We sell tin toys to collectors and gift shops, and want to add a wind-up tin robot that walks.
It will be sold as one numbered edition, shown on a shelf and played with on a table.

1. Volume: 2,000 a year.
2. Looks: a box-headed robot of the old tin kind, with its face in relief. Head and feet are gold, body, legs and ears black, arms tan, with crisp breaks between the colours. No screws in sight.
3. Size: it stands in a display box 190 mm high, 105 mm wide and 70 mm deep inside, with the key in place and the feet wherever they stopped.
4. Mass: 150 g at most, with the key.
5. Power: no battery. It is wound by a key in its left side. The key comes off, and a No. 1 clock key (2.5 mm square) must fit if it gets lost.
6. Winding: finger and thumb may put 0.2 N m on the key when the spring is already tight. Nothing may bend or break.
7. Walking: on a smooth, dry, level table it walks forward at least 0.5 m on one winding, at an average of 30 to 60 mm/s. The body stays upright, without nodding or falling over.
8. Arms: both can be posed by hand, from hanging straight down to straight up, and stay there.
9. Users and place: children from three years up and adults, indoors. It must pass EN 71-1.
10. Cost: a premium product. Looks and feel come before the lowest price, but tooling has to make sense for this edition.

Choice of processes and suppliers is open.

---

**What the brief asks of the works**

Half a metre on one winding sets the energy and the stride. The 0.2 N m on the key is far more than walking needs, so it sizes the arbor, the spring's anchorage and the frame. By the volumes of its pieces the robot weighs about 132 g with the key, or 1.3 N. Sheet, tin and lacquer may add up to 15%: 152 g.

**Swinging legs or stepping pins**

The spring gives 6.6 N mm a turn over 5.5 turns: 36 N mm when wound, and 0.5 × 0.036 × 34.6 rad = 0.62 J. A 48-tooth wheel on an 8-tooth pinion gives six crank turns for each turn of the key, 33 in all.

Pins that step through fixed soles are one way to walk. For 0.5 m they must cover 15 mm a crank turn, so two pins need a throw of at least 3.8 mm and lift the body as far. That costs 1.3 N × 3.8 mm × 2 × 33 = 0.33 J, over half the spring.

Legs that swing on one-way rollers lift it hardly at all: 54.5 × (1 − cos 7.2°) = 0.4 mm. I take those.

**A stride of 27 mm**

Two cranks of 2.4 mm throw stand half a turn apart. Each pin runs in a slotted lever fixed to a leg, 19.1 mm from the hip to the crank's axis. The legs swing asin(2.4/19.1) = 7.2° each way, and a crank turn carries the robot 4 × 54.5 × 2.4/19.1 = 27 mm.

Half wound, the crank has 18/6 = 3.0 N mm. In mid-stroke the feet part by 13.9 mm per radian, so the push is 0.22 N. Roller friction on the moving foot is about 0.2 × 0.65 × 0.95/3.5 = 0.035 N. The locked front tyre carries about a quarter of the weight and grips with 0.7 × 1.3/4 = 0.23 N. That is barely more than the push, on an assumed friction of 0.7, and toward the ends of a stroke the push rises. So grip isn't shown even half wound, and a freshly wound spring can make it slip. If it does, a second pawl must lock the rear roller too.

**Soles that stay flat**

A foot fixed to its leg would tilt 7.2° and lift one roller off the floor by 36 × sin 7.2° = 4.5 mm. So a link runs inside each leg, 11 mm behind its pivots, and makes a parallelogram with it. The weight stands between leg and link and takes up the play of their pivots.

Each foot has two acetal rollers on a 36 mm wheelbase, with rubber tyres 7 mm across. Both have 15 ratchet teeth, and a leaf pawl locks the front one. Locking can cost one tooth, 3.5 mm × 24° = 1.5 mm of each 13.7 mm step.

**Holding the pace**

A fan is the simple brake. On a shaft at 288 rpm, a 15 mm vane moves at 0.45 m/s, and 4 cm² of it takes about 0.5 × 1.2 × 0.45³ × 0.0004 W = 0.02 mW. The spring delivers 18 N mm × 1.68 rad/s = 30 mW, so a fan does nothing here.

Instead, a second gear pair, 30 to 10, drives a ten-point star wheel that rocks a weighted anchor. I expect 1.6 strides a second half wound. The crank pinion is turned down to 4.4 mm where the star's points pass. That leaves 0.47 mm; its full teeth would leave 0.02 mm.

**A frame for 0.2 N m**

Two 0.6 mm steel plates stand 12 mm apart. Pillar and hip axles are riveted between them, and all shafts run in plain pierced holes.

The spring is hardened strip, 5.5 × 0.2 mm. Wound, it bears 6 × 36/(5.5 × 0.2²) = 980 MPa, and an estimated 1,150 MPa at the worst spot. Wound solid its coil has a radius of about 7.5 mm, so 0.2 N m pulls the outer end with 27 N. The pillar sees 46 MPa and the winding square about 65 MPa in shear; their C10C yields at about 200 MPa, or 115 MPa in shear.

**A tin body that closes without screws**

An M2 thread has a pitch of 0.4 mm, so 0.25 mm tinplate can't hold one turn of it. The shells close with folded tabs. The floor is 0.4 mm, because it carries the works. Each shell piece has one colour, so nothing is masked.

The torso front and both sides are one folded piece, open behind. The back closes the torso last and steadies the motor plates against the push on the key.

**Arms that stay put**

One 1.8 mm rod of C45 passes through the torso. A spring of 0.5 mm wire on each side presses the arm outward against the rod's end with about 2.78 N/mm × 3.25 mm = 9.0 N. At a friction of 0.2 that holds 9.0 × 0.2 × (1.6 + 1.3) = 5.2 N mm; an arm of 7 g held out level needs about 2 N mm. With both arms level the rod can turn along with them, and only the springs' 9.0 × 0.2 × 1.6 = 2.9 N mm is left for each. Wire of 0.45 mm would press with 6.2 N and leave 2.0 N mm, with nothing in hand. The thicker wire makes the arms stiffer to pose, but (5.2 + 2)/60 = 0.12 N at the hand still lifts one.

**Processes for 2,000 robots**

- Shells and plates are blanked and folded. Cap, neck, face, ears, arm halves and foot shells are drawn, which asks for rounded edges and shallow forms. The key is pressed from one blank and rolled shut.
- Shafts, axles and pillar are turned, and the two brass pinions hobbed.
- The 16,000 foot pins are cold headed. The 8,000 rollers are moulded, teeth included.
- The 1.5 mm lever rivets are bought. There are no cables or hoses.

**Order of assembly, and service**

1. Rivet pillar and axles into the right plate, stand the shafts and spring in it, fit the left plate, then the cranks.
2. Tab the motor to the torso floor. Slide on the finished legs and peen the axle ends.
3. Lower torso front, cap, neck and head over it together, and tab on the back.
4. Pass the shoulder rod through with the right inner arm half, add the left, and pinch the rod's end. Lay in the hands, close the arms and push in the key.

Riveted joints don't come apart. Tabs can be bent back for a repair, but won't stand it often.

**Check against the brief**

1. Volume: suited to the processes above.
2. Looks: met. Brows, eyes and mouth stand out by 0.55 mm and the nose by more, each shell piece has the colour asked for, and it has no screws.
3. Box: met with the arms hanging. It is 170 mm high, of 190. Width is 93 mm, or 94 mm with the arms pushed over, of 105. Depth is 48 mm with the feet level and 62 mm in full stride, of 70.
4. Mass: to be tested. I estimate 132 g, but the whole allowance of 15% would make it 152 g, 2 g too much. So the sheet must be ordered to a closer thickness, to keep the addition under 150/132 − 1 = 13.6%.
5. Key: to be tested with a bought one. The square is 2.5 mm, but the spare key's shank must pass a 6 mm hole, which has to grow if it doesn't.
6. Winding torque: to be tested. Pillar and square hold by calculation; the spring's hook and eye, the key and the motor plates' tabs aren't calculated, and must be before release.
7. Walking: to be tested. I expect about 23 useful strides. They give 0.63 m at 44 mm/s half wound, or 0.56 m at 39 mm/s if every step loses a whole tooth. Nodding and falling over are part of the test; the links keep body and soles parallel, and the hips rise by only 0.4 mm.
8. Arms: the right one has the full range; whether both stay up when held out level is to be tested. There, the springs' 2.9 N mm stands against about 2 N mm, which is enough down to a friction of 2/(9.0 × 1.6) = 0.14. The left one misses: with the key in, it stops short of plumb, at worst about 10° back or 20° in front. To clear the key, the arbor would have to move and the gears with it, so before release I ask the buyer: may the left arm hang straight only with the key off?
9. EN 71-1: to be tested. The lips of the torso back, leg plates and both floors, the rims of the head shell, face panel, inner arm halves and foot shells, the tabs that fold over outside, and the hands and key, have cut edges outside, so I have these brushed before lacquer or plating.
10. Cost: not costed. Press tools are the main burden at this volume; whether they make sense for this edition isn't shown until they are quoted.

Weak spots still open:
- There is no stop lever, so the user holds the feet while winding. I ask the buyer if that will do; if not, the anchor needs a stop.
- If the key is forced backward with the feet held, the ratchet drives the legs directly. Near the cranks' dead points the force in the levers is then many times that in mid-stroke. They must be calculated for it, or the key given a slipping clutch.
- A sideways pull of 5 N on a hand puts 5 × 66/0.57 = 580 MPa in the shoulder rod, about its yield. On a foot, 10 N puts 10 × 60/1.36 = 440 MPa in the hip journal. The pull to expect in play must be settled, and rod and journals thickened to suit.

design.py (build123d, millimetres) builds the pieces and their assembly, and ends with product, the parts list, where each made piece names the folder of its shop programs. Part 1 of 2:

FILE: design.py
"""Clockwork walking tin robot. z is up, the face looks to -y, the key is on the robot's left (+x)."""

import math

from build123d import *


X, Y, Z = Vector(1, 0, 0), Vector(0, 1, 0), Vector(0, 0, 1)
SIDES = (1, -1)  # left, right

# Tinplate, tabs and rivets
TIN = 0.25  # tinplate: steel DC01, tinned
BEND = 0.2
FOLD = TIN + BEND
TAB_W, TAB_L, SLOT_PLAY = 2.5, 1.6, 0.15
LIP, LIP_CORNER = 2.5, 1
RIVET_D, RIVET_HOLE, RIVET_HEAD_D, RIVET_HEAD_H = 1.5, 1.6, 2.6, 0.9
PLAY, CLOSE_PLAY = 0.1, 0.06
LEAD_IN, PUNCH_R = 0.3, 0.5
RUN_ON = 3  # of a drawn wall, beyond its trimmed rim

# Torso
TORSO_W, TORSO_H, TORSO_Z = 46, 71, 55
TORSO_D = 34
TORSO_CORNER = 1
LEDGE, LEDGE_GAP = 2.2, 3  # turned-in top edge that the cap stands on
BACK_TABS_Z = (10, 35.5, 61)
FLOOR_T = 0.4  # it carries the motor
FLOOR_TAB_X, FLOOR_LIP_W, FLOOR_LIP_H = 6, 27.5, 3
LEG_GAP_D = 25
KEYHOLE = 6
CAP_W, CAP_D, CAP_H, CAP_R = TORSO_W - 1, TORSO_D - 1, 5, 1.2
CAP_TOP_W, CAP_SKIRT, CAP_TAB = 27, 0.3, 8.5
CAP_TOP_D = 21
CAP_Z = TORSO_Z + TORSO_H

# Head
NECK_D, NECK_H = 20.5, 3.25
NECK_Z = CAP_Z + CAP_H
HEAD_W, HEAD_H = 29, 35.5
HEAD_D = 24
HEAD_Z = NECK_Z + NECK_H + TIN
CROWN_Z, FOREHEAD_R = HEAD_H - 0.5, 0.75
HEAD_TAB_Y, CROWN_TAB_X, NECK_TAB_X, NECK_TAB_W = 7, 8, 7.5, 5
RELIEF_H, RELIEF_SLOPE, RELIEF_CORNER, RELIEF_R = 0.55, 45, 0.85, 0.2
BROW, EYE, MOUTH = (7.4, 29.7, 10, 2.2), (7.1, 23.4, 8.6, 5.4), (0, 6, 12.4, 5.5)  # x, z, width, height
NOSE_TOP, NOSE_Z, NOSE_TILT, NOSE_ANGLE = 22.6, 11, 9, 18
NOSTRIL_W, NOSTRIL_H = 7, 0.6
CHIN_W, CHIN_Z, CHIN_SLOT_H = 3.7, 1.1, 1
EAR_D, EAR_H, EAR_Z, CUP_R = 13, 3.2, 23.3, 1.25

# Arms; y and z are measured from the shoulder, x outward from the arm's inner face
SHOULDER_Z, SHOULDER_X, SHOULDER_ROD_D = 120, 30.4, 1.8
ROD_HEAD_D, ROD_HEAD_H, PINCH_T, PINCH_L = 3.2, 0.6, 0.9, 2.5  # the rod's two ends
ARM_LEAN = 2  # the eyelet's seat is tilted, so that the hands hang close to the hips
ARM_SWING = {1: 12, -1: -3}
ARM_TOP, ARM_EAVES, ARM_L = 8.3, 5.5, 51
ARM_TOP_D, ARM_WRIST_D = 14, 9
UPPER_ARM_T, FOREARM_T, ELBOW_TOP, ELBOW_END = 9.8, 7.1, 23.5, 28
ARM_CORNER, ARM_EDGE, ELBOW_R = 1.8, 1.1, 4
ARM_LID_H, ARM_LID_R, ARM_LID_GAP = 3, 0.75, 0.05
ARM_TABS_Z = (-5, -42)
BOSS_D, BOSS_H, BOSS_SLOPE = 5.5, 0.35, 30
HAND_T, HAND_X, HAND_REACH, HAND_CORNER = 1, 3, 15, 0.8
CLAW_D, CLAW_BORE, CLAW_GAP, WRIST_W, WRIST_NECK, TANG_L = 11.5, 6, 3.5, 5.5, 3.5, 5
PRONG_W, PRONG_PITCH, PRONG_L, PRONG_R = 1.6, 2.7, 1.5, 0.5
EYELET_FLANGE_D, EYELET_FLANGE_T = 4.5, 0.7
EYELET_D, EYELET_RIM_D, EYELET_RIM_T, SPIGOT_D = 2.8, 3.6, 0.3, 2.55
SPRING_D, SPRING_WIRE, SPRING_COILS, SPRING_FREE = 3.7, 0.5, 6, 9.6  # 9 N as fitted, so that both arms stay up when held out level
SHOULDER_FLOAT = 1.5  # the rod floats between its springs
LEFT_ARM_RANGE, KEY_CROSSWISE = (-2.5, 328), -65  # the left arm meets the key; soonest when it is pulled out and the bow is wound crosswise
SPRING_FITTED = SHOULDER_X - BOSS_H - EYELET_FLANGE_T - TORSO_W / 2

# Legs; z is measured from the floor
LEG_X, LEG_W = 18, 8
LEG_D = 21.5
HIP_Z, ANKLE_Z, LEG_TOP, LEG_BOTTOM, ANKLE_LUG_R = 60, 5.5, 68.5, 6.1, 2
HIP_Y, LINK_Y = -3.5, 7.5  # the weight stands between leg and link, and so takes up the play of all their pivots
LEG_TAB_W, LEG_TABS_Z, LEG_LIP_PLAY = 4.9, (15.5, 45), 0.08  # tabs and lips keep the holes of the two halves in line
LEG_LIP, LEG_LIPS_Z = 2.9, ((LEG_BOTTOM, 13), (18, 42.5), (57, LEG_TOP))
HIP_BORE, ANKLE_BORE = 2.5, 2
AXLE_BODY_D, AXLE_SEAT_BORE, AXLE_SHOULDER_D, AXLE_TENON_D, AXLE_HEAD_D, PEEN_H = 4, 3.5, 3, 1.8, 3.2, 0.4
LINK_W, LINK_R, LINK_WEB, LINK_ROOM = 7.1, 2.2, 2.5, 0.5
LEVER_T, LEVER_W, LEVER_RIM, LEVER_RIVET_Y, LEVER_RIVET_Z, SLOT_OVERRUN, SNAP_HOLE = 0.5, 5, 2.4, 2.5, 5.5, 0.5, 3.5

# Feet
FOOT_L, FOOT_W, TOE_W, TOE_R, FOOT_SIDE_R = 48, 29.4, 12.6, 3, 14
FOOT_RIM_Z, FOOT_STEP_Z, FOOT_STEP, FOOT_TOP, FOOT_DRAFT, FOOT_EDGE = 1.2, 3.4, 0.6, 8, 7, 0.9
ANKLE_GAP_W, ANKLE_GAP_D, BRACKET_TAB_Y, BRACKET_TAB_L = 8.7, 23.8, 6.4, 0.9
BRACKET_W, BRACKET_WEB_L, BRACKET_L, BRACKET_CORNER, BRACKET_RELIEF = 8.4, 27, 40.5, 1.5, 1
BRACKET_Z = FOOT_RIM_Z + 2 * TIN
PIN_HEAD_D, PIN_HEAD_H, PIN_TENON_D, PIN_PEEN_D = 3, 0.6, 1.4, 2.3
ROLLER_D, ROLLER_L, ROLLER_Y, ROLLER_BORE, ROLLER_BOSS_D = 7, 8, 18, 2.1, 4.2
TYRE_W, TYRE_WALL, TYRE_SEAT_D, BEAD_H, BEAD_L = 2.8, 1, 5.2, 0.12, 0.8
CLICK_D, CLICK_TEETH, CLICK_TOOTH, CLICK_LAND = 6.2, 15, 0.4, 4  # the ratchet beside the tyre
PAWL_T, PAWL_W, PAWL_X, PAWL_SLOPE, PAWL_R, PAWL_AT, PAWL_FREE = 0.1, 1.6, -2.8, 25, 1, 36, -3  # free, it lies flatter than it sits
PAWL_ROOT_W, PAWL_ROOT_L, SOLE_TAB_X, SOLE_TAB_W, SOLE_LANCE = 7.6, 9.5, 2.3, 4.5, 3.6


def polar(radius, angle, centre=(0, 0)):
    return centre[0] + radius * math.cos(math.radians(angle)), centre[1] + radius * math.sin(math.radians(angle))


# Clockwork; places are (y, z), angles count from +y toward +z
ARBOR_AT, ARBOR_ANGLE = (-4, 76.5), -30
MAIN_MODULE, MAIN_TEETH, CRANK_TEETH = 0.5, 48, 8
SECOND_MODULE, SECOND_TEETH, ESCAPE_TEETH = 0.4, 30, 10
SHIFT, BACKLASH = 0.3, 0.05
CRANK_WAY, ANCHOR_DISTANCE = -11, 7.5
CRANK_AT = polar(MAIN_MODULE * (MAIN_TEETH + CRANK_TEETH) / 2, CRANK_WAY, ARBOR_AT)
ESCAPE_AT = polar(SECOND_MODULE * (SECOND_TEETH + ESCAPE_TEETH) / 2, 90, CRANK_AT)
ANCHOR_AT = polar(ANCHOR_DISTANCE, 90, ESCAPE_AT)
LEVER_L = math.dist(CRANK_AT, (HIP_Y, HIP_Z))
LEVER_WAY = math.degrees(math.atan2(CRANK_AT[1] - HIP_Z, CRANK_AT[0] - HIP_Y))
FRAME_X, PLATE_T, PLATE_FRONT, PLATE_H, PLATE_CORNER = 6, 0.6, -15.5, 39, 3
PLATE_TAB_W, PLATE_TAB_Y, PLATE_TABS_Z = 3, 11, (6, 32)  # through the floor and through the back
PLATE_WINDOW_D, PLATE_WINDOW_R, PLATE_WINDOW_WAYS = 6, 7.5, (70, 250)
GUARD_R, GUARD_W, GUARD_L, GUARD_GAP = 10.9, 3, 5.2, 0.9
SHAFT_SHOULDER = FRAME_X - PLAY
PILLAR_R, PILLAR_WAY = 14.8, 110
PILLAR_AT, AXLES_AT = polar(PILLAR_R, PILLAR_WAY, ARBOR_AT), ((HIP_Y, HIP_Z), (LINK_Y, HIP_Z))
PILLAR_D, PILLAR_TENON_D, STAKE_H = 2.4, 1.5, 0.3
MAIN_X, MAIN_T, MAIN_BORE, SECOND_T, STAR_T, ANCHOR_T = -1.8, 0.8, 5, 0.6, 1, 1
ARBOR_HUB_D, ARBOR_BORE, ARBOR_NECK_D, ARBOR_HEAD_D = 6, 3.6, 3.5, 4.7
CATCH_H, CATCH_AT, CATCH_FLAT, CATCH_R = 1, 0.5, 2.8, 0.75  # the hub's tooth for the spring, which slips off over the flat when the key is turned backward
SQUARE, SQUARE_D, SQUARE_FROM, SQUARE_TO = 2.5, 3.1, 10.5, 22.3  # winding square for clock key No. 1
WEDGE_D, WEDGE_TO, SQUARE_POINT_D, SQUARE_POINT_L = 3.35, 16, 1.6, 1.3  # its corners swell, so that the key wedges on; its end is pointed
BORE_D, PIVOT_BORE, SEAT_D, SHAFT_BODY_D, STICK_OUT = 2, 1.5, 2.03, 2.8, 2.2
PIVOT_POINT_D, PIVOT_POINT_L = 0.6, 0.8
ARBOR_D, SHAFT_D, PIVOT_D = ARBOR_BORE - CLOSE_PLAY, BORE_D - CLOSE_PLAY, PIVOT_BORE - CLOSE_PLAY
CRANK_PINION_TO, STUB_D, STUB_GRIP, STUB_HEAD_D = -0.5, 3.6, 0.04, 4.2
PINION_NECK_D, PINION_NECK_TO = 4.4, -2.6  # the crank pinion's teeth are lowered where the escape wheel's points pass
SECOND_X = STAKE_H - SHAFT_SHOULDER
CRANK_SEAT_FROM, SPINDLE_SHOULDER = -4.3, -3.3
STAR_TEETH, STAR_POINT_R, STAR_ROOT_R, STAR_CORNER, STAR_ROOM = 10, 5.5, 4, 0.25, 5.9
PALLET_WAY, PALLET_AT, PALLET_R, PALLET_WEDGE, PALLET_INSIDE, PALLET_OUTSIDE = 45, 5.25, 0.3, 30, 1.3, 2.6
ANCHOR_NECK, ANCHOR_CORNER, ANCHOR_TAIL, ANCHOR_BOB_D, ANCHOR_SWING = 2.5, 0.8, 18, 6, 9.5
RATCHET_D, RATCHET_T, RATCHET_SQUARE, RATCHET_R, RATCHET_SLOTS = 19.5, 0.25, 3.6, 5.5, 8
TONGUE_W, TONGUE_L, TONGUE_TIP, TONGUE_DIP, TONGUE_GAP, TONGUE_R = 1.5, 6, 2, 15, 0.6, 1
RATCHET_X = MAIN_X - PLAY - RATCHET_T
STRIP_W, STRIP_T, STRIP_GAP, COIL_PITCH, COIL_HALVES, HOOK_R, SNUG_PITCH = 5.5, 0.2, 0.4, 0.46, 32, 0.4, 0.25  # wound solid it bears 1150 MPa
HOOK_L, HOOK_LEAN, COIL_START_R = 0.45, 25, 3.75
MAINSPRING_X = FRAME_X - STRIP_GAP - STRIP_W / 2
CATCH_FROM = MAINSPRING_X - STRIP_W / 2
KEY_TURNS, TORQUE_A_TURN, RUN_SPEED = 5.5, 6.6, 96  # N mm; degrees a second, which is 1.6 strides, when just over half wound
CRANK_D, CRANK_T, CRANK_X, CRANK_FLAT, THROW = 8.5, 0.8, 12.3, 0.5, 2.4
CRANK_HEAD_D, CRANK_PIN_D, CRANK_PIN_L, CRANK_TENON_D, CRANK_PIN_HEAD_D = 2.3, 1.6, 3, 1.2, 1.7
SWING = math.degrees(math.asin(THROW / LEVER_L))

# Key; x is measured from the robot's middle
KEY_T, KEY_SEAM = 1, 0.1
KEY_FROM, KEY_SOCKET, KEY_BEND = 12, SQUARE + PLAY, 0.5
KEY_FLAT = KEY_SOCKET - 2 * KEY_BEND
KEY_ROWS = (  # the shank unrolls into the bow: x, its back's distance from the axis, angle and length of its walls, angle and share of its lips
    (29, (KEY_SOCKET + KEY_T) / 2, 90, KEY_FLAT, 90, 1),
    (30.5, 1.7, 85, 1.5, 50, 0.6),
    (32, 1.2, 60, 1.3, 15, 0.3),
    (33.5, 0.5, 25, 1.1, 0, 0.2),
    (35, 0, 0, 1, 0, 0.2),
)
KEY_FLARE_L, KEY_FLARE_R = 0.6, 1
KEY_LOBE_X, KEY_LOBE_Z, KEY_LOBE_R, KEY_LOBE_ARC, KEY_NOTCH_X = 46, 9.3, 6.3, 215, 49


# Sheet features. Each starts from an edge: a plane with x along the edge, y out of the sheet, and z away from its face.
def edge(at, out, toward):
    return Plane(at, x_dir=out.cross(toward), z_dir=toward)


def flap(root, width, length, corner=0, t=TIN):
    """A flat run of sheet; gives its far edge."""
    with BuildSketch(root) as outline:
        Rectangle(width, length, align=(Align.CENTER, Align.MIN))
        if corner:
            fillet(outline.vertices().group_by(Axis.Y)[-1], corner)
    extrude(outline.sketch, t, dir=-root.z_dir)
    return edge(root.origin + root.y_dir * length, root.y_dir, root.z_dir)


def fold(root, width, length, corner=0, angle=90, t=TIN, r=BEND):
    """A bend and the flange behind it; gives the flange's far edge."""
    with BuildSketch(Plane(root.origin, x_dir=root.x_dir, z_dir=-root.y_dir)) as cut:
        Rectangle(width, t, align=(Align.CENTER, Align.MAX))
    hinge = Axis(root.origin + root.z_dir * r, root.x_dir)
    revolve(cut.sketch, hinge, angle)
    out, toward = root.y_dir.rotate(hinge, angle), root.z_dir.rotate(hinge, angle)
    end = edge(hinge.position - toward * r, out, toward)
    return flap(end, width, length, corner, t) if length else end


def tab(root, shut, through=TIN, width=TAB_W, length=TAB_L, t=TIN):
    """A tab that reaches through the next sheet: folded over it, or still straight."""
    corner = min(0.4 * width, 0.7 * length)
    if not shut:
        flap(root, width, through - BEND + math.pi / 2 * (BEND + t / 2) + length, corner, t)
    else:
        fold(flap(root, width, through - BEND, t=t) if through > BEND else root, width, length, corner, t=t)


def slot(root, behind=PLAY, width=TAB_W, t=TIN, deep=FOLD + PLAY):
    """The slot for the tab at that edge; with room behind it, it runs right through a bend."""
    with BuildSketch(Plane(root.origin + root.z_dir * BEND, x_dir=root.x_dir, z_dir=-root.y_dir)) as cut:
        Rectangle(width + 2 * SLOT_PLAY, BEND + t + behind, align=(Align.CENTER, Align.MAX))
    extrude(cut.sketch, deep, both=True, mode=Mode.SUBTRACT)


def cross_holes(diameter, *places):
    """Holes from side to side, at places (y, z)."""
    with BuildSketch(Plane.YZ) as holes:
        with Locations(*places):
            Circle(diameter / 2)
    extrude(holes.sketch, TORSO_W, both=True, mode=Mode.SUBTRACT)


# Tabbed joints: the edges that the tabs stand on, in the coordinates of the piece that has the slots
BACK_TABS = [edge((s * (TORSO_W / 2 - TIN), TORSO_D / 2 - TIN, z), Y, -s * X) for s in SIDES for z in BACK_TABS_Z]
FLOOR_TABS = [edge((s * FLOOR_TAB_X, TIN - TORSO_D / 2, 0), -Z, Y) for s in SIDES]
CROWN_TABS = [edge((s * CROWN_TAB_X, HEAD_D / 2 - TIN, CROWN_Z - TIN), Y, -Z) for s in SIDES]
HEAD_TABS = [edge((s * (HEAD_W / 2 - TIN), y, 0), -Z, -s * X) for s in SIDES for y in (-HEAD_TAB_Y, HEAD_TAB_Y)]


def cap_tabs(z):
    sides = [edge((s * (CAP_W / 2 - TIN), y, z), -Z, -s * X) for s in SIDES for y in (-CAP_TAB, CAP_TAB)]
    return sides + [edge((s * CAP_TAB, TIN - CAP_D / 2, z), -Z, Y) for s in SIDES]


def neck_tabs(z):
    return [edge((s * NECK_TAB_X, 0, z), -Z, s * X) for s in SIDES]


# Torso
def make_torso_front(shut=True):
    wall_h, inner = TORSO_H - FOLD, TIN - TORSO_D / 2
    with BuildPart() as part:
        flap(edge((0, inner, 0), Z, Y), TORSO_W - 2 * TORSO_CORNER, wall_h)
        fold(edge((0, inner, wall_h), Z, Y), TORSO_W - 2 * LEDGE_GAP, LEDGE, LIP_CORNER)
        for s in SIDES:
            corner = edge((s * (TORSO_W / 2 - TORSO_CORNER), inner, wall_h / 2), s * X, Y)
            fold(corner, wall_h, TORSO_D - TORSO_CORNER - TIN, r=TORSO_CORNER - TIN)
            fold(edge((s * (TORSO_W / 2 - TIN), 0, wall_h), Z, -s * X), TORSO_D - 2 * LEDGE_GAP, LEDGE, LIP_CORNER)
        for root in cap_tabs(TORSO_H):
            slot(root, behind=1)
        for root in BACK_TABS:
            tab(root, shut)
        for root in FLOOR_TABS:
            tab(root, shut, through=FLOOR_T)
        cross_holes(SHOULDER_ROD_D + PLAY, (0, SHOULDER_Z - TORSO_Z))
        with BuildSketch(Plane.YZ):
            with Locations((ARBOR_AT[0], ARBOR_AT[1] - TORSO_Z)):
                Circle(KEYHOLE / 2)
        extrude(amount=TORSO_W, mode=Mode.SUBTRACT)
    return part.part


def lipped_panel(root, width, height, lips, lip, play=BEND):
    """A closing panel on a channel: its lips (from, to) wrap the channel's walls, and the tabs fold in between them."""
    flap(root, width - 2 * FOLD, height)
    for s in SIDES:
        for low, high in lips:
            start = edge(root.origin + root.x_dir * s * (width / 2 - FOLD) + root.y_dir * (low + high) / 2, root.x_dir * s, root.z_dir)
            fold(flap(start, high - low, TIN + play), high - low, lip, corner=lip / 2)


def make_torso_back():
    """It goes on last, and steadies the motor against the push on the key."""
    wall_h, inner = TORSO_H - FOLD, TORSO_D / 2 - TIN
    ends = [0, *(z + s * (TAB_W / 2 + 2 * SLOT_PLAY) for z in BACK_TABS_Z for s in (-1, 1)), wall_h]
    with BuildPart() as part:
        lipped_panel(edge((0, inner, 0), Z, -Y), TORSO_W, wall_h, list(zip(ends[::2], ends[1::2])), LIP)
        fold(edge((0, inner, wall_h), Z, -Y), TORSO_W - 2 * LEDGE_GAP, LEDGE, LIP_CORNER)
        for s in SIDES:
            for z in PLATE_TABS_Z:
                slot(edge((s * FRAME_X, inner, z), Y, -s * X), width=PLATE_TAB_W, t=PLATE_T)
    return part.part


def make_torso_floor():
    with BuildPart() as part:
        with BuildSketch():
            RectangleRounded(TORSO_W, TORSO_D, TORSO_CORNER)
            with GridLocations(2 * (LEG_X - LEG_W / 2 - FOLD) + 2 * LEG_W, 0, 2, 1):
                RectangleRounded(2 * LEG_W, LEG_GAP_D, PUNCH_R, mode=Mode.SUBTRACT)
        extrude(amount=-FLOOR_T)
        fold(edge((0, -TORSO_D / 2, 0), -Y, Z), FLOOR_LIP_W, FLOOR_LIP_H - BEND, LIP_CORNER, t=FLOOR_T)
        for root in FLOOR_TABS:
            slot(root, behind=1)
        for s in SIDES:
            for y in (-PLATE_TAB_Y, PLATE_TAB_Y):
                slot(edge((s * FRAME_X, y, 0), -Z, -s * X), width=PLATE_TAB_W, t=PLATE_T)
    return part.part


def cap_form(inset):
    """The cap as a solid, with its skirt run on; inset by one thickness it is the punch."""
    skirt = (CAP_W - 2 * CAP_R, CAP_D - 2 * CAP_R)
    with BuildPart() as form:
        for z, size in ((-CAP_H, skirt), (CAP_SKIRT, skirt), (CAP_H - CAP_R, (CAP_TOP_W, CAP_TOP_D))):
            with BuildSketch(Plane.XY.offset(z)):
                Rectangle(*size)
        loft(ruled=True)
        offset(amount=CAP_R - inset, kind=Kind.ARC)
    return form.part


def make_shoulder_cap(shut=True):
    with BuildPart() as part:
        add(cap_form(0))
        add(cap_form(TIN), mode=Mode.SUBTRACT)
        split(bisect_by=Plane.XY)
        for root in cap_tabs(0):
            tab(root, shut)
        for root in neck_tabs(CAP_H):
            slot(root, width=NECK_TAB_W)
    return part.part


# Head
def cup_form(diameter, height, inset):
    """A round cup as a solid: rim at z = 0, bottom up, wall run on."""
    with BuildPart() as form:
        with Locations((0, 0, height - inset)):
            Cylinder(diameter / 2 - inset, 2 * height, align=(Align.CENTER, Align.CENTER, Align.MAX))
        fillet(form.edges().sort_by(Axis.Z)[-1], CUP_R - inset)
    return form.part


def cup(diameter, height):
    with BuildPart() as drawn:
        add(cup_form(diameter, height, 0))
        add(cup_form(diameter, height, TIN), mode=Mode.SUBTRACT)
        split(bisect_by=Plane.XY)
    return drawn.part


def make_neck():
    with BuildPart() as part:
        add(cup(NECK_D, NECK_H))
        for root in neck_tabs(NECK_H):
            slot(root, width=NECK_TAB_W)
    return part.part


def make_ear(shut=True):
    """Its two tabs carry on the round wall."""
    wall, knee, under = (EAR_D - TIN) / 2, BEND + TIN / 2, -1.5 * TIN
    with BuildPart() as part:
        with BuildSketch(Plane.XZ):
            with BuildLine():
                if shut:
                    FilletPolyline((wall, 0), (wall, under), (wall - knee - TAB_L, under), radius=knee)
                else:
                    Line((wall, 0), (wall, under + knee - math.pi / 2 * knee - TAB_L))
            trace(line_width=TIN)
        revolve()
        Box(2 * EAR_D, TAB_W, EAR_D, mode=Mode.INTERSECT)
        add(cup(EAR_D, EAR_H))
    return part.part


def face_form(inset):
    """Face and crown as a solid, with brows, eyes, nose and mouth raised; inset by one thickness it is the punch."""
    front = inset - HEAD_D / 2
    shrink = 2 * inset * math.tan(math.radians(RELIEF_SLOPE / 2))
    skin = Plane.XZ.offset(-front)
    with BuildPart() as form:
        with Locations((0, front, -RUN_ON)):
            Box(HEAD_W + 2 * RUN_ON, HEAD_D + 2 * RUN_ON, CROWN_Z - inset + RUN_ON, align=(Align.CENTER, Align.MIN, Align.MIN))
        fillet(form.edges().filter_by(Axis.X).group_by(Axis.Z)[-1].sort_by(Axis.Y)[0], FOREHEAD_R - inset)
        with BuildSketch(skin):
            for x, z, width, height in (BROW, EYE, MOUTH):
                with Locations(*{(x, z), (-x, z)}):
                    RectangleRounded(width - shrink, height - shrink, RELIEF_CORNER - shrink / 2)
        extrude(amount=RELIEF_H, taper=90 - RELIEF_SLOPE)
        fillet(form.edges().group_by(Axis.Y)[0], RELIEF_R + TIN - inset)
        fillet([e for w in form.faces().filter_by(Plane.XZ).sort_by(Axis.Y)[-2].inner_wires() for e in w.edges()], RELIEF_R + inset)
        bridge = Plane((0, -HEAD_D / 2, NOSE_TOP), x_dir=X, z_dir=(-Z).rotate(Axis.X, NOSE_TILT))
        length = NOSE_TOP - NOSE_Z + RUN_ON
        with BuildPart(mode=Mode.PRIVATE) as nose:
            with Locations(bridge.offset(inset / math.sin(math.radians(NOSE_ANGLE)) + PLAY)):
                Cone(0, length * math.tan(math.radians(NOSE_ANGLE)), length, align=(Align.CENTER, Align.CENTER, Align.MIN))
            split(bisect_by=Plane.XY.offset(NOSE_Z - NOSTRIL_H + PLAY + inset))
        add(nose.part)
    return form.part


def make_face_panel(shut=True):
    with BuildPart() as part:
        with Locations((0, -HEAD_D, 0)):
            Box(HEAD_W - 2 * TIN - PLAY, 1.5 * HEAD_D - TIN, HEAD_H, align=(Align.CENTER, Align.MIN, Align.MIN))
            Box(HEAD_W, HEAD_D, CROWN_Z - FOREHEAD_R, align=(Align.CENTER, Align.MIN, Align.MIN))
        add(face_form(0), mode=Mode.INTERSECT)
        add(face_form(TIN), mode=Mode.SUBTRACT)
        with BuildSketch(Plane.XZ):
            with Locations((0, CHIN_Z + CHIN_SLOT_H / 2)):
                Rectangle(CHIN_W + 2 * SLOT_PLAY, CHIN_SLOT_H)
            with Locations((0, NOSE_Z - NOSTRIL_H / 2)):
                Rectangle(NOSTRIL_W, NOSTRIL_H)
        extrude(amount=HEAD_D, mode=Mode.SUBTRACT)
        for root in CROWN_TABS:
            tab(root, shut)
    return part.part


def make_head_shell(shut=True):
    ear_tab = math.sqrt((EAR_D / 2 - TIN) ** 2 - (TAB_W / 2) ** 2)
    with BuildPart() as part:
        flap(edge((0, HEAD_D / 2 - TIN, 0), Z, -Y), HEAD_W - 2 * FOLD, HEAD_H)
        for s in SIDES:
            fold(edge((s * (HEAD_W / 2 - FOLD), HEAD_D / 2 - TIN, HEAD_H / 2), s * X, -Y), HEAD_H, HEAD_D - FOLD - TIN)
            for up in (1, -1):
                slot(edge((s * HEAD_W / 2, 0, EAR_Z + up * ear_tab), -s * X, -up * Z), behind=EAR_D / 2 - TIN - ear_tab + PLAY)
        for root in CROWN_TABS:
            slot(root)
        for root in HEAD_TABS:
            tab(root, shut)
    return part.part


def make_head_floor(shut=True):
    with BuildPart() as part:
        with BuildSketch():
            Rectangle(HEAD_W, HEAD_D)
            RectangleRounded(2 * (NECK_TAB_X + BEND + 2 * TIN), NECK_TAB_W + 4 * TIN, TIN, mode=Mode.SUBTRACT)
        extrude(amount=-TIN)
        for s in SIDES:
            fold(edge((s * HEAD_W / 2, 0, 0), s * X, Z), HEAD_D, LIP, LIP_CORNER)
            stem = flap(edge((s * (NECK_TAB_X + BEND + 2 * TIN), 0, -TIN), -s * X, -Z), NECK_TAB_W, 2 * TIN)
            tab(fold(stem, NECK_TAB_W, NECK_H - BEND), shut, width=NECK_TAB_W)
        for root in HEAD_TABS:
            slot(root, behind=1)
        chin = fold(edge((0, -HEAD_D / 2, 0), -Y, Z), CHIN_W, CHIN_Z - 2 * BEND)
        tab(chin, shut, through=BEND, width=CHIN_W)
    return part.part


# Arms
def arm_half_depth(z):
    return (ARM_WRIST_D + (ARM_TOP_D - ARM_WRIST_D) * (z + ARM_L) / (ARM_EAVES + ARM_L)) / 2


def arm_outline(x, inset):
    with BuildSketch(Plane.YZ.offset(x)) as outline:
        with BuildLine():
            Polyline((-ARM_TOP_D / 2, ARM_EAVES), (-ARM_WRIST_D / 2, -ARM_L), (ARM_WRIST_D / 2, -ARM_L), (ARM_TOP_D / 2, ARM_EAVES))
            ThreePointArc((ARM_TOP_D / 2, ARM_EAVES), (0, ARM_TOP), (-ARM_TOP_D / 2, ARM_EAVES))
        make_face()
        fillet(outline.vertices(), ARM_CORNER)
        if inset:
            offset(amount=-inset)
    return outline.sketch


def arm_tabs(x):
    taper = math.degrees(math.atan((ARM_TOP_D - ARM_WRIST_D) / 2 / (ARM_EAVES + ARM_L)))
    return [edge((x, s * (arm_half_depth(z) - TIN), z), -X, (-s * Y).rotate(Axis.X, -s * taper)) for s in SIDES for z in ARM_TABS_Z]


def outer_arm_form(inset):
    slope = math.atan((UPPER_ARM_T - FOREARM_T) / (ELBOW_END - ELBOW_TOP))
    shift = inset * math.tan(slope / 2)
    upper, lower = (UPPER_ARM_T - inset, shift - ELBOW_TOP), (FOREARM_T - inset, shift - ELBOW_END)
    with BuildPart() as form:
        extrude(arm_outline(-RUN_ON, inset), UPPER_ARM_T + 2 * RUN_ON, dir=X)
        with BuildSketch(Plane.XZ) as side:
            Polygon((upper[0], 2 * ARM_TOP), upper, lower, (lower[0], -2 * ARM_L), (2 * UPPER_ARM_T, -2 * ARM_L), (2 * UPPER_ARM_T, 2 * ARM_TOP), align=None)
            fillet(side.vertices().sort_by_distance((*upper, 0))[0], ELBOW_R - inset)
            fillet(side.vertices().sort_by_distance((*lower, 0))[0], ELBOW_R + inset)
        extrude(amount=ARM_TOP_D, both=True, mode=Mode.SUBTRACT)
        walls = [f for f in form.faces() if abs(f.normal_at().X) < 0.01]
        fillet([e for f in walls for e in f.edges() if e.bounding_box().min.X > 0], ARM_EDGE - inset)
    return form.part


ARM_RIM_X = ARM_LID_R - math.sqrt((ARM_LID_R - TIN) ** 2 - (ARM_LID_R - TIN - ARM_LID_GAP) ** 2)  # where the rim seats in the inner half


def make_outer_arm(shut=True):
    with BuildPart() as part:
        add(outer_arm_form(0))
        add(outer_arm_form(TIN), mode=Mode.SUBTRACT)
        split(bisect_by=Plane.YZ.offset(ARM_RIM_X))
        with Locations((0, 0, -ARM_L)):
            Box(2 * (HAND_X + HAND_T), WRIST_NECK + PLAY, 2, mode=Mode.SUBTRACT)
        for root in arm_tabs(ARM_RIM_X):
            tab(root, shut, through=ARM_RIM_X)
    return part.part


BOSS_PLANE = Plane((0, 0, 0), x_dir=Y, z_dir=X.rotate(Axis.Y, -ARM_LEAN))  # square to the shoulder rod


def inner_arm_form(inset):
    with BuildPart() as form:
        extrude(arm_outline(inset, inset - TIN - ARM_LID_GAP), 2 * ARM_LID_H, dir=X)
        fillet(form.edges().group_by(Axis.X)[0], ARM_LID_R - inset)
        top = BOSS_D / 2 - inset * math.tan(math.radians(BOSS_SLOPE / 2))
        with Locations(BOSS_PLANE.offset(inset - BOSS_H)):
            Cone(top, top + 2 * BOSS_H / math.tan(math.radians(BOSS_SLOPE)), 2 * BOSS_H, align=(Align.CENTER, Align.CENTER, Align.MIN))
    return form.part


def make_inner_arm():
    with BuildPart() as part:
        add(inner_arm_form(0))
        add(inner_arm_form(TIN), mode=Mode.SUBTRACT)
        split(bisect_by=Plane.YZ.offset(ARM_LID_H), keep=Keep.BOTTOM)
        for root in arm_tabs(0):
            slot(root, behind=1, deep=ARM_LID_R + PLAY)
        with Locations(BOSS_PLANE):
            Cylinder(EYELET_D / 2, 2, mode=Mode.SUBTRACT)
    return part.part


def make_hand():
    """The arm's halves trap its neck, and three prongs stand against their floors."""
    wrist = TIN / 2 - ARM_L
    claw = -ARM_L - HAND_REACH + CLAW_D / 2
    notch = (WRIST_W - WRIST_NECK) / 2
    tang = [(s * (arm_half_depth(z) - TIN - PLAY / 2), z) for s, z in ((1, wrist + notch), (1, wrist + TANG_L), (-1, wrist + TANG_L), (-1, wrist + notch))]
    with BuildPart() as part:
        with BuildSketch(Plane.YZ) as outline:
            Polygon(*tang, align=None)
            with Locations((0, claw)):
                Circle(CLAW_D / 2)
                Rectangle(WRIST_W, wrist + notch - claw, align=(Align.CENTER, Align.MIN))
                Circle(CLAW_BORE / 2, mode=Mode.SUBTRACT)
                Rectangle(CLAW_GAP, CLAW_D, align=(Align.CENTER, Align.MAX), mode=Mode.SUBTRACT)
            with Locations((WRIST_W / 2, wrist), (-WRIST_W / 2, wrist)):
                Circle(notch, mode=Mode.SUBTRACT)
            fillet([v for v in outline.vertices() if v.Y < claw - 1 or abs(v.X) > WRIST_W / 2 + PLAY and wrist < v.Y < wrist + TANG_L / 2], HAND_CORNER)
        extrude(amount=HAND_T)
        for y in (-PRONG_PITCH, PRONG_PITCH):
            root = flap(edge((0, y, wrist + TANG_L), Z, -X), PRONG_W, PRONG_L, t=HAND_T)
            fold(root, PRONG_W, HAND_X - TIN - PRONG_R, t=HAND_T, r=PRONG_R)
        root = flap(edge((HAND_T, 0, wrist + TANG_L), Z, X), PRONG_W, PRONG_L, t=HAND_T)
        fold(root, PRONG_W, FOREARM_T - TIN - HAND_X - HAND_T - PRONG_R, t=HAND_T, r=PRONG_R)
    return part.part


# Round pieces lie along x, but the spring and the rivet along z
def stepped(start, *steps, bore=0):
    """The outline (x, radius) of a shaft of steps (diameter, x at its end, and a cone's diameter there), with lead-ins at both ends and onto a press seat."""
    points = []
    for diameter, end, *cone in steps:
        ramp = LEAD_IN if points and 0 < diameter / 2 - points[-1][1] < PLAY else 0
        points += [(start + ramp, diameter / 2), (end, (cone or [diameter])[0] / 2)]
        start = end
    for way in SIDES:
        (x, r), (next_x, next_r) = points[:2]
        if r == next_r:
            lead = min(LEAD_IN, (r - bore / 2) / 3, abs(next_x - x) / 3)
            points[:1] = [(x, r - lead), (x + way * lead, r)]
        points.reverse()
    return [p for p, before in zip(points, [None, *points]) if p != before]


def double_ended(*steps):
    """The outline of a shaft that has the same steps each way from its middle."""
    half = stepped(0, *steps)[2:]
    return [(-x, r) for x, r in half[::-1]] + half


def turned(outline, bore=0):
    with BuildSketch() as half:
        Polygon((outline[-1][0], bore / 2), *outline[::-1], (outline[0][0], bore / 2), align=None)
    revolve(half.sketch, Axis.X)


def upset(head_d, head_h, diameter, bore=0):
    """The length of plain end that is riveted down into this head."""
    return head_h * (head_d**2 - bore**2) / (diameter**2 - bore**2)


def make_shoulder_rod(shut=True):
    """Drawn wire with one head. With both arms pressed in, the other end stands clear of its tray and is pinched flat from the sides."""
    grip = SHOULDER_X - BOSS_H + TIN + EYELET_RIM_T
    spread = math.pi / 4 * (SHOULDER_ROD_D**2 - PINCH_T**2) / PINCH_T
    with BuildPart() as part:
        with BuildSketch(Plane.YZ.offset(-grip)):
            Circle(ROD_HEAD_D / 2)
        extrude(amount=-ROD_HEAD_H)
        with BuildSketch(Plane.YZ):
            Circle(SHOULDER_ROD_D / 2)
        extrude(amount=grip, both=True)
        with BuildSketch(Plane.YZ.offset(grip)):
            if shut:
                SlotCenterToCenter(spread, PINCH_T, rotation=90)
            else:
                Circle(SHOULDER_ROD_D / 2)
        extrude(amount=PINCH_L)
    return part.part


def hip_axle_outline(shut):
    """A pillar of the motor that runs on to carry the legs or links. Its seats are riveted over the plates, its tenons down onto the journals' ends."""
    seat, outside, leg_from, leg_to = AXLE_SEAT_BORE - CLOSE_PLAY, FRAME_X + PLATE_T, LEG_X - LEG_W / 2 - PLAY, LEG_X + LEG_W / 2 + PLAY
    if shut:
        seats, end = [(seat, outside), (AXLE_BODY_D, outside + STAKE_H)], (AXLE_HEAD_D, leg_to + PEEN_H)
    else:
        seats, end = [(seat, outside + upset(AXLE_BODY_D, STAKE_H, seat, AXLE_SHOULDER_D))], (AXLE_TENON_D, leg_to + upset(AXLE_HEAD_D, PEEN_H, AXLE_TENON_D))
    return double_ended((AXLE_BODY_D, FRAME_X), *seats, (AXLE_SHOULDER_D, leg_from), (HIP_BORE - PLAY, leg_to), end)


def make_hip_axle(shut=True):
    with BuildPart() as part:
        turned(hip_axle_outline(shut))
    return part.part


def foot_pin_outline(shut):
    """A shoulder rivet: it passes through one cheek of the bracket and is set against the other, so that it can't draw them together."""
    inside, outside = BRACKET_W / 2, BRACKET_W / 2 + TIN
    tenon = [(PIN_TENON_D, outside), (PIN_PEEN_D, outside + PEEN_H)] if shut else [(PIN_TENON_D, outside + upset(PIN_PEEN_D, PEEN_H, PIN_TENON_D))]
    return stepped(-outside - PIN_HEAD_H, (PIN_HEAD_D, -outside), (ANKLE_BORE - PLAY, inside), *tenon)


def make_foot_pin(shut=True):
    with BuildPart() as part:
        turned(foot_pin_outline(shut))
    return part.part


def eyelet_outline(shut):
    """The arm's bearing; its spigot guides the spring and stops it short of solid."""
    tail = [(EYELET_D, TIN), (EYELET_RIM_D, TIN + EYELET_RIM_T)] if shut else [(EYELET_D, TIN + upset(EYELET_RIM_D, EYELET_RIM_T, EYELET_D, SHOULDER_ROD_D + PLAY))]
    return stepped(SHOULDER_FLOAT - SPRING_FITTED - EYELET_FLANGE_T, (SPIGOT_D, -EYELET_FLANGE_T), (EYELET_FLANGE_D, 0), *tail, bore=SHOULDER_ROD_D + PLAY)


def make_eyelet(shut=True):
    with BuildPart() as part:
        turned(eyelet_outline(shut), SHOULDER_ROD_D + PLAY)
    return part.part


def make_shoulder_spring():
    with BuildPart() as part:
        with BuildSketch():
            Circle(SPRING_D / 2)
            Circle(SPRING_D / 2 - SPRING_WIRE, mode=Mode.SUBTRACT)
        extrude(amount=SPRING_FITTED)
    return part.part


def make_rivet(grip):
    """A solid rivet as set."""
    dome = (RIVET_HEAD_D**2 / 4 + RIVET_HEAD_H**2) / (2 * RIVET_HEAD_H)
    with BuildPart() as part:
        with BuildSketch(Plane.XZ):
            with BuildLine():
                Polyline((RIVET_HEAD_D / 2, 0), (RIVET_D / 2, 0), (RIVET_D / 2, -grip), (RIVET_HEAD_D / 2, -grip))
                RadiusArc((RIVET_HEAD_D / 2, -grip), (0, -grip - RIVET_HEAD_H), dome)
                Line((0, -grip - RIVET_HEAD_H), (0, RIVET_HEAD_H))
                RadiusArc((0, RIVET_HEAD_H), (RIVET_HEAD_D / 2, 0), dome)
            make_face()
        revolve()
    return part.part


# Legs and feet
LEVER_RIVETS = [(s * LEVER_RIVET_Y, HIP_Z + LEVER_RIVET_Z) for s in SIDES]


def leg_holes():
    """Pivots, and slots in which the link's pins rise and fall; both are doubled, so that one leg serves either side."""
    rise = (LINK_Y - HIP_Y) * THROW / LEVER_L
    for bore, z in ((HIP_BORE, HIP_Z), (ANKLE_BORE, ANKLE_Z)):
        cross_holes(bore, (HIP_Y, z), (-HIP_Y, z))
        with BuildSketch(Plane.YZ) as slots:
            with Locations((LINK_Y, z), (-LINK_Y, z)):
                SlotCenterToCenter(2 * rise, bore + LINK_ROOM, rotation=90)
        extrude(slots.sketch, LEG_W, both=True, mode=Mode.SUBTRACT)


def ankle_lug(x, toward):
    flap(edge((x, 0, LEG_BOTTOM), -Z, toward), 2 * (ANKLE_LUG_R - HIP_Y), LEG_BOTTOM - ANKLE_Z + ANKLE_LUG_R, corner=ANKLE_LUG_R)


def make_leg_channel(shut=True):
    inner, height = LEG_W / 2 - TIN, LEG_TOP - LEG_BOTTOM
    with BuildPart() as part:
        flap(edge((inner, 0, LEG_BOTTOM), Z, -X), LEG_D - 2 * FOLD, height)
        ankle_lug(inner, -X)
        for end in (-1, 1):
            fold(edge((inner, end * (LEG_D / 2 - FOLD), LEG_BOTTOM + height / 2), end * Y, -X), height, LEG_W - FOLD - TIN)
            for z in LEG_TABS_Z:
                tab(edge((-inner, end * (LEG_D / 2 - TIN), z), -X, -end * Y), shut, width=LEG_TAB_W, length=LIP)
        leg_holes()
        cross_holes(SNAP_HOLE, *LEVER_RIVETS)  # the snap reaches the lever's rivets through these
    return part.part


def make_leg_plate():
    inner = TIN - LEG_W / 2
    with BuildPart() as part:
        lips = [(low - LEG_BOTTOM, high - LEG_BOTTOM) for low, high in LEG_LIPS_Z]
        lipped_panel(edge((inner, 0, LEG_BOTTOM), Z, X), LEG_D, LEG_TOP - LEG_BOTTOM, lips, LEG_LIP, LEG_LIP_PLAY)
        ankle_lug(inner, X)
        leg_holes()
        cross_holes(RIVET_HOLE, *LEVER_RIVETS)
    return part.part


def make_leg_lever():
    rivets = [(y - HIP_Y, z - HIP_Z) for y, z in LEVER_RIVETS]
    reach = LEVER_L + THROW + SLOT_OVERRUN
    with BuildPart() as part:
        with BuildSketch(Plane.YZ) as outline:
            Polygon((0, 0), *rivets, align=None)
            offset(amount=LEVER_RIM)
            with Locations(polar(reach / 2, LEVER_WAY)):
                SlotCenterToCenter(reach, LEVER_W, rotation=LEVER_WAY)
            with Locations(polar(LEVER_L, LEVER_WAY)):
                SlotCenterToCenter(2 * (reach - LEVER_L), CRANK_PIN_D + 2 * PLAY, rotation=LEVER_WAY, mode=Mode.SUBTRACT)
        extrude(amount=LEVER_T / 2, both=True)
        cross_holes(HIP_BORE, (0, 0))
        cross_holes(RIVET_HOLE, *rivets)
    return part.part


def make_parallel_link():
    length, inner = HIP_Z - ANKLE_Z, TIN - LINK_WEB
    with BuildPart() as part:
        flap(edge((0, inner, -length - LINK_R), Z, Y), LINK_W - 2 * FOLD, length + 2 * LINK_R)
        for s in SIDES:
            fold(edge((s * (LINK_W / 2 - FOLD), inner, -length / 2), s * X, Y), length + 2 * LINK_R, LINK_WEB - FOLD + LINK_R, corner=LINK_R)
        cross_holes(HIP_BORE, (0, 0))
        cross_holes(ANKLE_BORE, (0, -length))
    return part.part


def foot_outline(z, inset):
    with BuildSketch(Plane.XY.offset(z)) as outline:
        Polygon((FOOT_W / 2, 0), (TOE_W / 2, FOOT_L / 2), (-TOE_W / 2, FOOT_L / 2), (-FOOT_W / 2, 0), (-TOE_W / 2, -FOOT_L / 2), (TOE_W / 2, -FOOT_L / 2), align=None)
        sides = outline.vertices().group_by(Axis.Y)[1]
        fillet(outline.vertices() - sides, TOE_R)
        fillet(outline.vertices().filter_by_position(Axis.Y, -1, 1), FOOT_SIDE_R)
        if inset:
            offset(amount=-inset)
    return outline.sketch


def foot_form(inset):
    step = FOOT_STEP_Z - inset * math.tan(math.radians(45 / 2))
    wall = FOOT_STEP_Z + FOOT_STEP - inset * math.sin(math.radians((45 + FOOT_DRAFT) / 2)) / math.cos(math.radians((45 - FOOT_DRAFT) / 2))
    with BuildPart() as form:
        extrude(foot_outline(-1, inset), step + 1)
        for top, taper in ((wall, 45), (FOOT_TOP - inset, FOOT_DRAFT)):
            below = form.faces().sort_by(Axis.Z)[-1]
            extrude(below, top - below.center().Z, taper=taper)
        for z, radius in ((FOOT_TOP - inset, FOOT_EDGE - inset), (wall, 2 * TIN + inset), (step, 3 * TIN - inset)):
            fillet(form.edges().filter_by(lambda e: e.bounding_box().size.Z < 0.01 and abs(e.center().Z - z) < 0.01), radius)
    return form.part


BRACKET_TABS = [edge((s * (BRACKET_W / 2 + TIN), y, FOOT_TOP - TIN), Z, s * X) for s in SIDES for y in (-BRACKET_TAB_Y, BRACKET_TAB_Y)]


def ankle_opening():
    with BuildSketch(Plane.XY.offset(FOOT_TOP)) as opening:
        Rectangle(ANKLE_GAP_W, ANKLE_GAP_D)
        with GridLocations(0, 2 * BRACKET_TAB_Y, 1, 2):
            Rectangle(BRACKET_W + 2 * FOLD, TAB_W + 2 * SLOT_PLAY)
    return opening.sketch


def make_foot_shell():
    with BuildPart() as part:
        add(foot_form(0))
        add(foot_form(TIN), mode=Mode.SUBTRACT)
        split(bisect_by=Plane.XY.offset(FOOT_RIM_Z))
        extrude(ankle_opening(), 1, both=True, mode=Mode.SUBTRACT)
    return part.part


def sole_tabs(z):
    return [edge((s * SOLE_TAB_X, 0, z), Z, -s * X) for s in SIDES]


def make_sole(shut=True):
    """Two lanced tabs rise through the bracket and hold the pawl down on it."""
    knee = TIN + PAWL_T - BEND
    with BuildPart() as part:
        extrude(foot_outline(FOOT_RIM_Z, TIN + PLAY), TIN)
        with BuildSketch():
            with GridLocations(0, 2 * ROLLER_Y, 1, 2):
                RectangleRounded(BRACKET_W, ROLLER_D, PUNCH_R)
            with GridLocations(2 * (SOLE_TAB_X - FOLD) + SOLE_LANCE, 0, 2, 1):
                RectangleRounded(SOLE_LANCE, SOLE_TAB_W + 4 * TIN, TIN)
        extrude(amount=ROLLER_D, mode=Mode.SUBTRACT)
        for s in SIDES:
            stem = flap(edge((s * (SOLE_TAB_X - FOLD), 0, FOOT_RIM_Z + TIN), s * X, Z), SOLE_TAB_W, FOLD - knee)
            tab(fold(stem, SOLE_TAB_W, 0, r=knee), shut, through=BEND, width=SOLE_TAB_W)
    return part.part


FOOT_PINS = ((-ROLLER_Y, ROLLER_D / 2), (ROLLER_Y, ROLLER_D / 2), (HIP_Y, ANKLE_Z), (LINK_Y, ANKLE_Z))


def make_roller_bracket(shut=True):
    """A channel whose cheeks reach on past its web to carry the rollers."""
    height = FOOT_TOP - TIN - BRACKET_Z
    with BuildPart() as part:
        flap(edge((0, -BRACKET_WEB_L / 2, BRACKET_Z), Y, Z), BRACKET_W - 2 * BEND, BRACKET_WEB_L)
        for s in SIDES:
            fold(edge((s * (BRACKET_W / 2 - BEND), 0, BRACKET_Z), s * X, Z), BRACKET_WEB_L, height - BEND)
            for end in (-1, 1):
                arm = edge((s * BRACKET_W / 2, end * BRACKET_WEB_L / 2, BRACKET_Z + height / 2), end * Y, -s * X)
                flap(edge(arm.origin + Z * FOLD / 2, end * Y, -s * X), height - FOLD, BRACKET_RELIEF)
                flap(edge(arm.origin + Y * end * BRACKET_RELIEF, end * Y, -s * X), height, (BRACKET_L - BRACKET_WEB_L) / 2 - BRACKET_RELIEF, BRACKET_CORNER)
        for root in BRACKET_TABS:
            tab(root, shut, length=BRACKET_TAB_L)
        for bore, way in ((PIN_TENON_D + PLAY, 1), (ANKLE_BORE, -1)):
            with BuildSketch(Plane.YZ):
                with Locations(*FOOT_PINS):
                    Circle(bore / 2)
            extrude(amount=way * BRACKET_W, mode=Mode.SUBTRACT)
        for root in sole_tabs(BRACKET_Z):
            slot(root, width=SOLE_TAB_W)
    return part.part


def click_outline():
    """Saw teeth; the steep flanks face the pawl."""
    flanks = [PAWL_AT + CLICK_LAND + k * 360 / CLICK_TEETH for k in range(CLICK_TEETH)]
    with BuildSketch(Plane.YZ) as outline:
        Polygon(*(polar(CLICK_D / 2 - drop, flank + turn) for flank in flanks for drop, turn in ((CLICK_TOOTH, 0), (0, 0), (0, CLICK_LAND))), align=None)
    return outline.sketch


def make_roller():
    """The tyre's seat lies between a low bead and a ratchet that stays clear of the floor."""
    bead = TYRE_SEAT_D + 2 * BEAD_H
    with BuildPart() as part:
        turned(stepped(-ROLLER_L / 2, (TYRE_SEAT_D, TYRE_W / 2), (TYRE_SEAT_D, TYRE_W / 2 + BEAD_H, bead), (bead, TYRE_W / 2 + BEAD_L, TYRE_SEAT_D), (TYRE_SEAT_D, ROLLER_L / 2, ROLLER_BOSS_D)))
        extrude(Pos(-ROLLER_L / 2, 0, 0) * click_outline(), (ROLLER_L - TYRE_W) / 2, dir=X)
        cross_holes(ROLLER_BORE, (0, 0))
    return part.part


def make_tyre():
    """A ring of rubber tube, stretched onto the roller."""
    with BuildPart() as part:
        with BuildSketch(Plane.YZ):
            Circle(ROLLER_D / 2)
            Circle(ROLLER_D / 2 - TYRE_WALL, mode=Mode.SUBTRACT)
        extrude(amount=TYRE_W / 2, both=True)
    return part.part

def make_pawl():
    """A leaf that lies behind a tooth of the front roller, so that the foot only rolls forward."""
    slope = math.radians(PAWL_SLOPE)
    tip_y, tip_z = polar(CLICK_D / 2 - 0.9 * CLICK_TOOTH, PAWL_AT, (-ROLLER_Y, ROLLER_D / 2))
    leaf = (tip_z - BRACKET_Z - (PAWL_R + PAWL_T) * (1 - math.cos(slope))) / math.sin(slope)
    knee = tip_y + leaf * math.cos(slope) + (PAWL_R + PAWL_T) * math.sin(slope)
    front = -PAWL_ROOT_L / 2
    with BuildPart() as part:
        with BuildSketch(Plane.XY.offset(BRACKET_Z)):
            RectangleRounded(PAWL_ROOT_W, PAWL_ROOT_L, PUNCH_R)
        extrude(amount=PAWL_T)
        for root in sole_tabs(BRACKET_Z):
            slot(root, behind=2, width=SOLE_TAB_W)
        root = flap(edge((PAWL_X, front, BRACKET_Z + PAWL_T), -Y, Z), PAWL_W, front - knee, t=PAWL_T)
        fold(root, PAWL_W, leaf, angle=PAWL_SLOPE, t=PAWL_T, r=PAWL_R)
    return part.part


# Clockwork
def motor_plate(arbor_hole, toward, shut):
    """It stands on the torso floor, inner face at x = 0."""
    def raised(*places):
        return [(y, z - TORSO_Z) for y, z in places]

    back = TORSO_D / 2 - TIN
    with BuildPart() as part:
        flap(edge((0, (PLATE_FRONT + back) / 2, 0), Z, toward), back - PLATE_FRONT, PLATE_H, corner=PLATE_CORNER, t=PLATE_T)
        for z in PLATE_TABS_Z:
            tab(edge((0, back, z), Y, toward), shut, width=PLATE_TAB_W, t=PLATE_T)
        for y in (-PLATE_TAB_Y, PLATE_TAB_Y):
            tab(edge((0, y, 0), -Z, toward), shut, through=FLOOR_T, width=PLATE_TAB_W, t=PLATE_T)
        cross_holes(arbor_hole, *raised(ARBOR_AT))
        cross_holes(BORE_D, *raised(CRANK_AT))
        cross_holes(PIVOT_BORE, *raised(ESCAPE_AT, ANCHOR_AT))
        cross_holes(PILLAR_TENON_D + PLAY, *raised(PILLAR_AT))
        cross_holes(AXLE_SEAT_BORE, *raised(*AXLES_AT))
        cross_holes(PLATE_WINDOW_D, *raised(*(polar(PLATE_WINDOW_R, way, ARBOR_AT) for way in PLATE_WINDOW_WAYS)))
    return part.part


def make_left_motor_plate(shut=True):
    way, radius = Vector(0, *polar(1, CRANK_WAY)), PLATE_T / 2
    root = edge(Vector(0, ARBOR_AT[0], ARBOR_AT[1] - TORSO_Z) + way * (GUARD_R + PLATE_T + 2 * radius), -way, -X)
    with BuildPart() as part:
        add(motor_plate(ARBOR_BORE, -X, shut))
        with BuildSketch(root):
            RectangleRounded(GUARD_W + 2 * GUARD_GAP, GUARD_L + 2 * PLATE_T + GUARD_GAP, radius, align=(Align.CENTER, Align.MIN))
        extrude(amount=-PLATE_T, mode=Mode.SUBTRACT)
        fold(flap(root, GUARD_W, radius, t=PLATE_T), GUARD_W, GUARD_L, LIP_CORNER, t=PLATE_T, r=radius)
    return part.part


def make_right_motor_plate(shut=True):
    return motor_plate(BORE_D, X, shut)


def pillar_outline(shut):
    """Its shoulders are chamfered for the eye of the mainspring."""
    outside, lead = FRAME_X + PLATE_T, LEAD_IN / 2
    tenon = [(PILLAR_TENON_D, outside), (PILLAR_D, outside + STAKE_H)] if shut else [(PILLAR_TENON_D, outside + upset(PILLAR_D, STAKE_H, PILLAR_TENON_D))]
    return double_ended((PILLAR_D, FRAME_X - LEAD_IN), (PILLAR_D, FRAME_X, PILLAR_D - 2 * lead), *tenon)


def make_pillar(shut=True):
    with BuildPart() as part:
        turned(pillar_outline(shut))
    return part.part


def ratchet_square_from(shut):
    """Where the arbor's short square starts: its spare length is peened over the ratchet disc."""
    spare = math.pi / 4 * (ARBOR_HEAD_D**2 - ARBOR_NECK_D**2) * STAKE_H / (RATCHET_SQUARE**2 - math.pi / 4 * ARBOR_NECK_D**2)
    return RATCHET_X if shut else RATCHET_X - spare


def arbor_outline(shut):
    neck = [(ARBOR_NECK_D, RATCHET_X - STAKE_H), (ARBOR_HEAD_D, RATCHET_X)] if shut else [(ARBOR_NECK_D, ratchet_square_from(shut))]
    hub = [(ARBOR_HUB_D, SHAFT_SHOULDER - LEAD_IN), (ARBOR_HUB_D, SHAFT_SHOULDER, ARBOR_HUB_D - 2 * LEAD_IN)]
    square = [(WEDGE_D, WEDGE_TO, SQUARE_D), (SQUARE_D, SQUARE_TO - SQUARE_POINT_L), (SQUARE_D, SQUARE_TO, SQUARE_POINT_D)]
    return stepped(-FRAME_X - STICK_OUT, (SHAFT_D, -SHAFT_SHOULDER), *neck, (MAIN_BORE - CLOSE_PLAY, MAIN_X + MAIN_T), *hub, (ARBOR_D, SQUARE_FROM - 1), (ARBOR_D, SQUARE_FROM, WEDGE_D), *square)


def make_arbor(shut=True):
    with BuildPart() as part:
        turned(arbor_outline(shut))
        for size, start, end in ((RATCHET_SQUARE, ratchet_square_from(shut), RATCHET_X + RATCHET_T), (SQUARE, SQUARE_FROM, SQUARE_TO)):
            with BuildSketch(Plane.YZ.offset(start)):
                Circle(ARBOR_HUB_D / 2)
                Rectangle(size, size, mode=Mode.SUBTRACT)
            extrude(amount=end - start, mode=Mode.SUBTRACT)
        with BuildSketch(Plane.XZ.offset(CATCH_H - ARBOR_HUB_D / 2)):
            with Locations((CATCH_FROM - CATCH_R, CATCH_AT)):
                RectangleRounded(2 * FRAME_X, CATCH_FLAT, CATCH_R, align=(Align.MIN, Align.MAX))
        extrude(amount=-CATCH_H, mode=Mode.SUBTRACT)
    return part.part


def mainspring_path():
    """Where the strip starts behind the arbor's tooth, and its runs: a straight length, or (degrees, radius), with degrees below 0 against the coil.

    The hook leans back against the tooth, so that its knee lies flush on the hub under the wound coil.
    The first turn hugs the hub and so keeps the hook engaged; the eye's end is tucked under itself, and grips the pillar harder when pulled.
    """
    start = (ARBOR_HUB_D / 2 - CATCH_H + PLAY, CATCH_AT - STRIP_T / 2)
    knee = polar(HOOK_R, 90 - HOOK_LEAN, polar(HOOK_L, -HOOK_LEAN, start))
    way, over_knee = math.degrees(math.atan2(knee[1], knee[0])), math.hypot(*knee) + HOOK_R
    crossings = [over_knee, (ARBOR_HUB_D + PLAY + STRIP_T) / 2, *(COIL_START_R + k * COIL_PITCH / 2 for k in range(COIL_HALVES))]
    radii = [(a + b) / 2 for a, b in zip(crossings, crossings[1:])]
    eye = [(PILLAR_D + CLOSE_PLAY + STRIP_T + k * SNUG_PITCH) / 2 for k in (2, 1, 0)]
    pillar = Vector(polar(PILLAR_R, PILLAR_WAY - ARBOR_ANGLE)) - Vector(polar(-COIL_PITCH / 4, way))
    tail = math.sqrt(pillar.length**2 - (radii[-1] + eye[0]) ** 2)
    last = math.degrees(math.atan2(pillar.Y, pillar.X) - math.atan2(tail, radii[-1] + eye[0])) - way
    return start, [HOOK_L, (90 + HOOK_LEAN + way, HOOK_R), *((180, r) for r in radii[:-1]), (last, radii[-1]), tail, *((-180, r) for r in eye)]


def make_mainspring():
    start, runs = mainspring_path()
    with BuildPart() as part:
        with BuildLine() as path:
            at, heading = Vector(start), Vector(polar(1, -HOOK_LEAN))
            for run in runs:
                piece = JernArc(at, heading, run[1], run[0]) if isinstance(run, tuple) else Line(at, at + heading * run)
                at, heading = piece @ 1, piece % 1
        with BuildSketch(Plane(start, x_dir=Z, z_dir=polar(1, -HOOK_LEAN))):
            Rectangle(STRIP_W, STRIP_T)
        sweep(path=path.wire())
    return part.part


def gear_outline(x, module, teeth, shift):
    """Involute teeth of 20 degrees, the first along +y."""
    pitch, pressure = module * teeth / 2, math.radians(20)
    base, tip, root = pitch * math.cos(pressure), pitch + module * (1 + shift), pitch - module * (1.25 - shift)

    def half(radius):
        roll = math.acos(min(base / radius, 1))
        at_pitch = (module * (math.pi / 2 + 2 * shift * math.tan(pressure)) - BACKLASH) / (2 * pitch)
        return math.degrees(at_pitch + math.tan(pressure) - pressure - math.tan(roll) + roll)

    foot = max(base, root)
    with BuildSketch(Plane.YZ.offset(x)) as outline:
        with BuildLine():
            for way in (k * 360 / teeth for k in range(teeth)):
                for s in (1, -1):
                    ThreePointArc(*(polar(r, way + s * half(r)) for r in (foot, (foot + tip) / 2, tip)))
                    if foot > root:
                        Line(polar(root, way + s * half(foot)), polar(foot, way + s * half(foot)))
                CenterArc((0, 0), tip, way - half(tip), 2 * half(tip))
                CenterArc((0, 0), root, way + half(foot), 360 / teeth - 2 * half(foot))
        make_face()
    return outline.sketch


def pinion_d(module, teeth):
    return module * (teeth + 2 + 2 * SHIFT)


def meshed(wheel_angle, way, wheel_teeth, pinion_teeth):
    """The angle at which a pinion, lying that way from its wheel, has a gap for the wheel's tooth."""
    return (way + 180 + 180 / pinion_teeth - (wheel_angle - way) * wheel_teeth / pinion_teeth) % (360 / pinion_teeth)


def make_main_wheel():
    with BuildPart() as part:
        extrude(gear_outline(0, MAIN_MODULE, MAIN_TEETH, -SHIFT), MAIN_T)
        with BuildSketch(Plane.YZ):
            Circle(MAIN_BORE / 2)
            with PolarLocations(RATCHET_R, RATCHET_SLOTS):
                with Locations((0, -TONGUE_TIP / 2)):
                    RectangleRounded(TONGUE_W + MAIN_T, TONGUE_TIP + PLAY, MAIN_T / 2)
        extrude(amount=MAIN_T, mode=Mode.SUBTRACT)
    return part.part
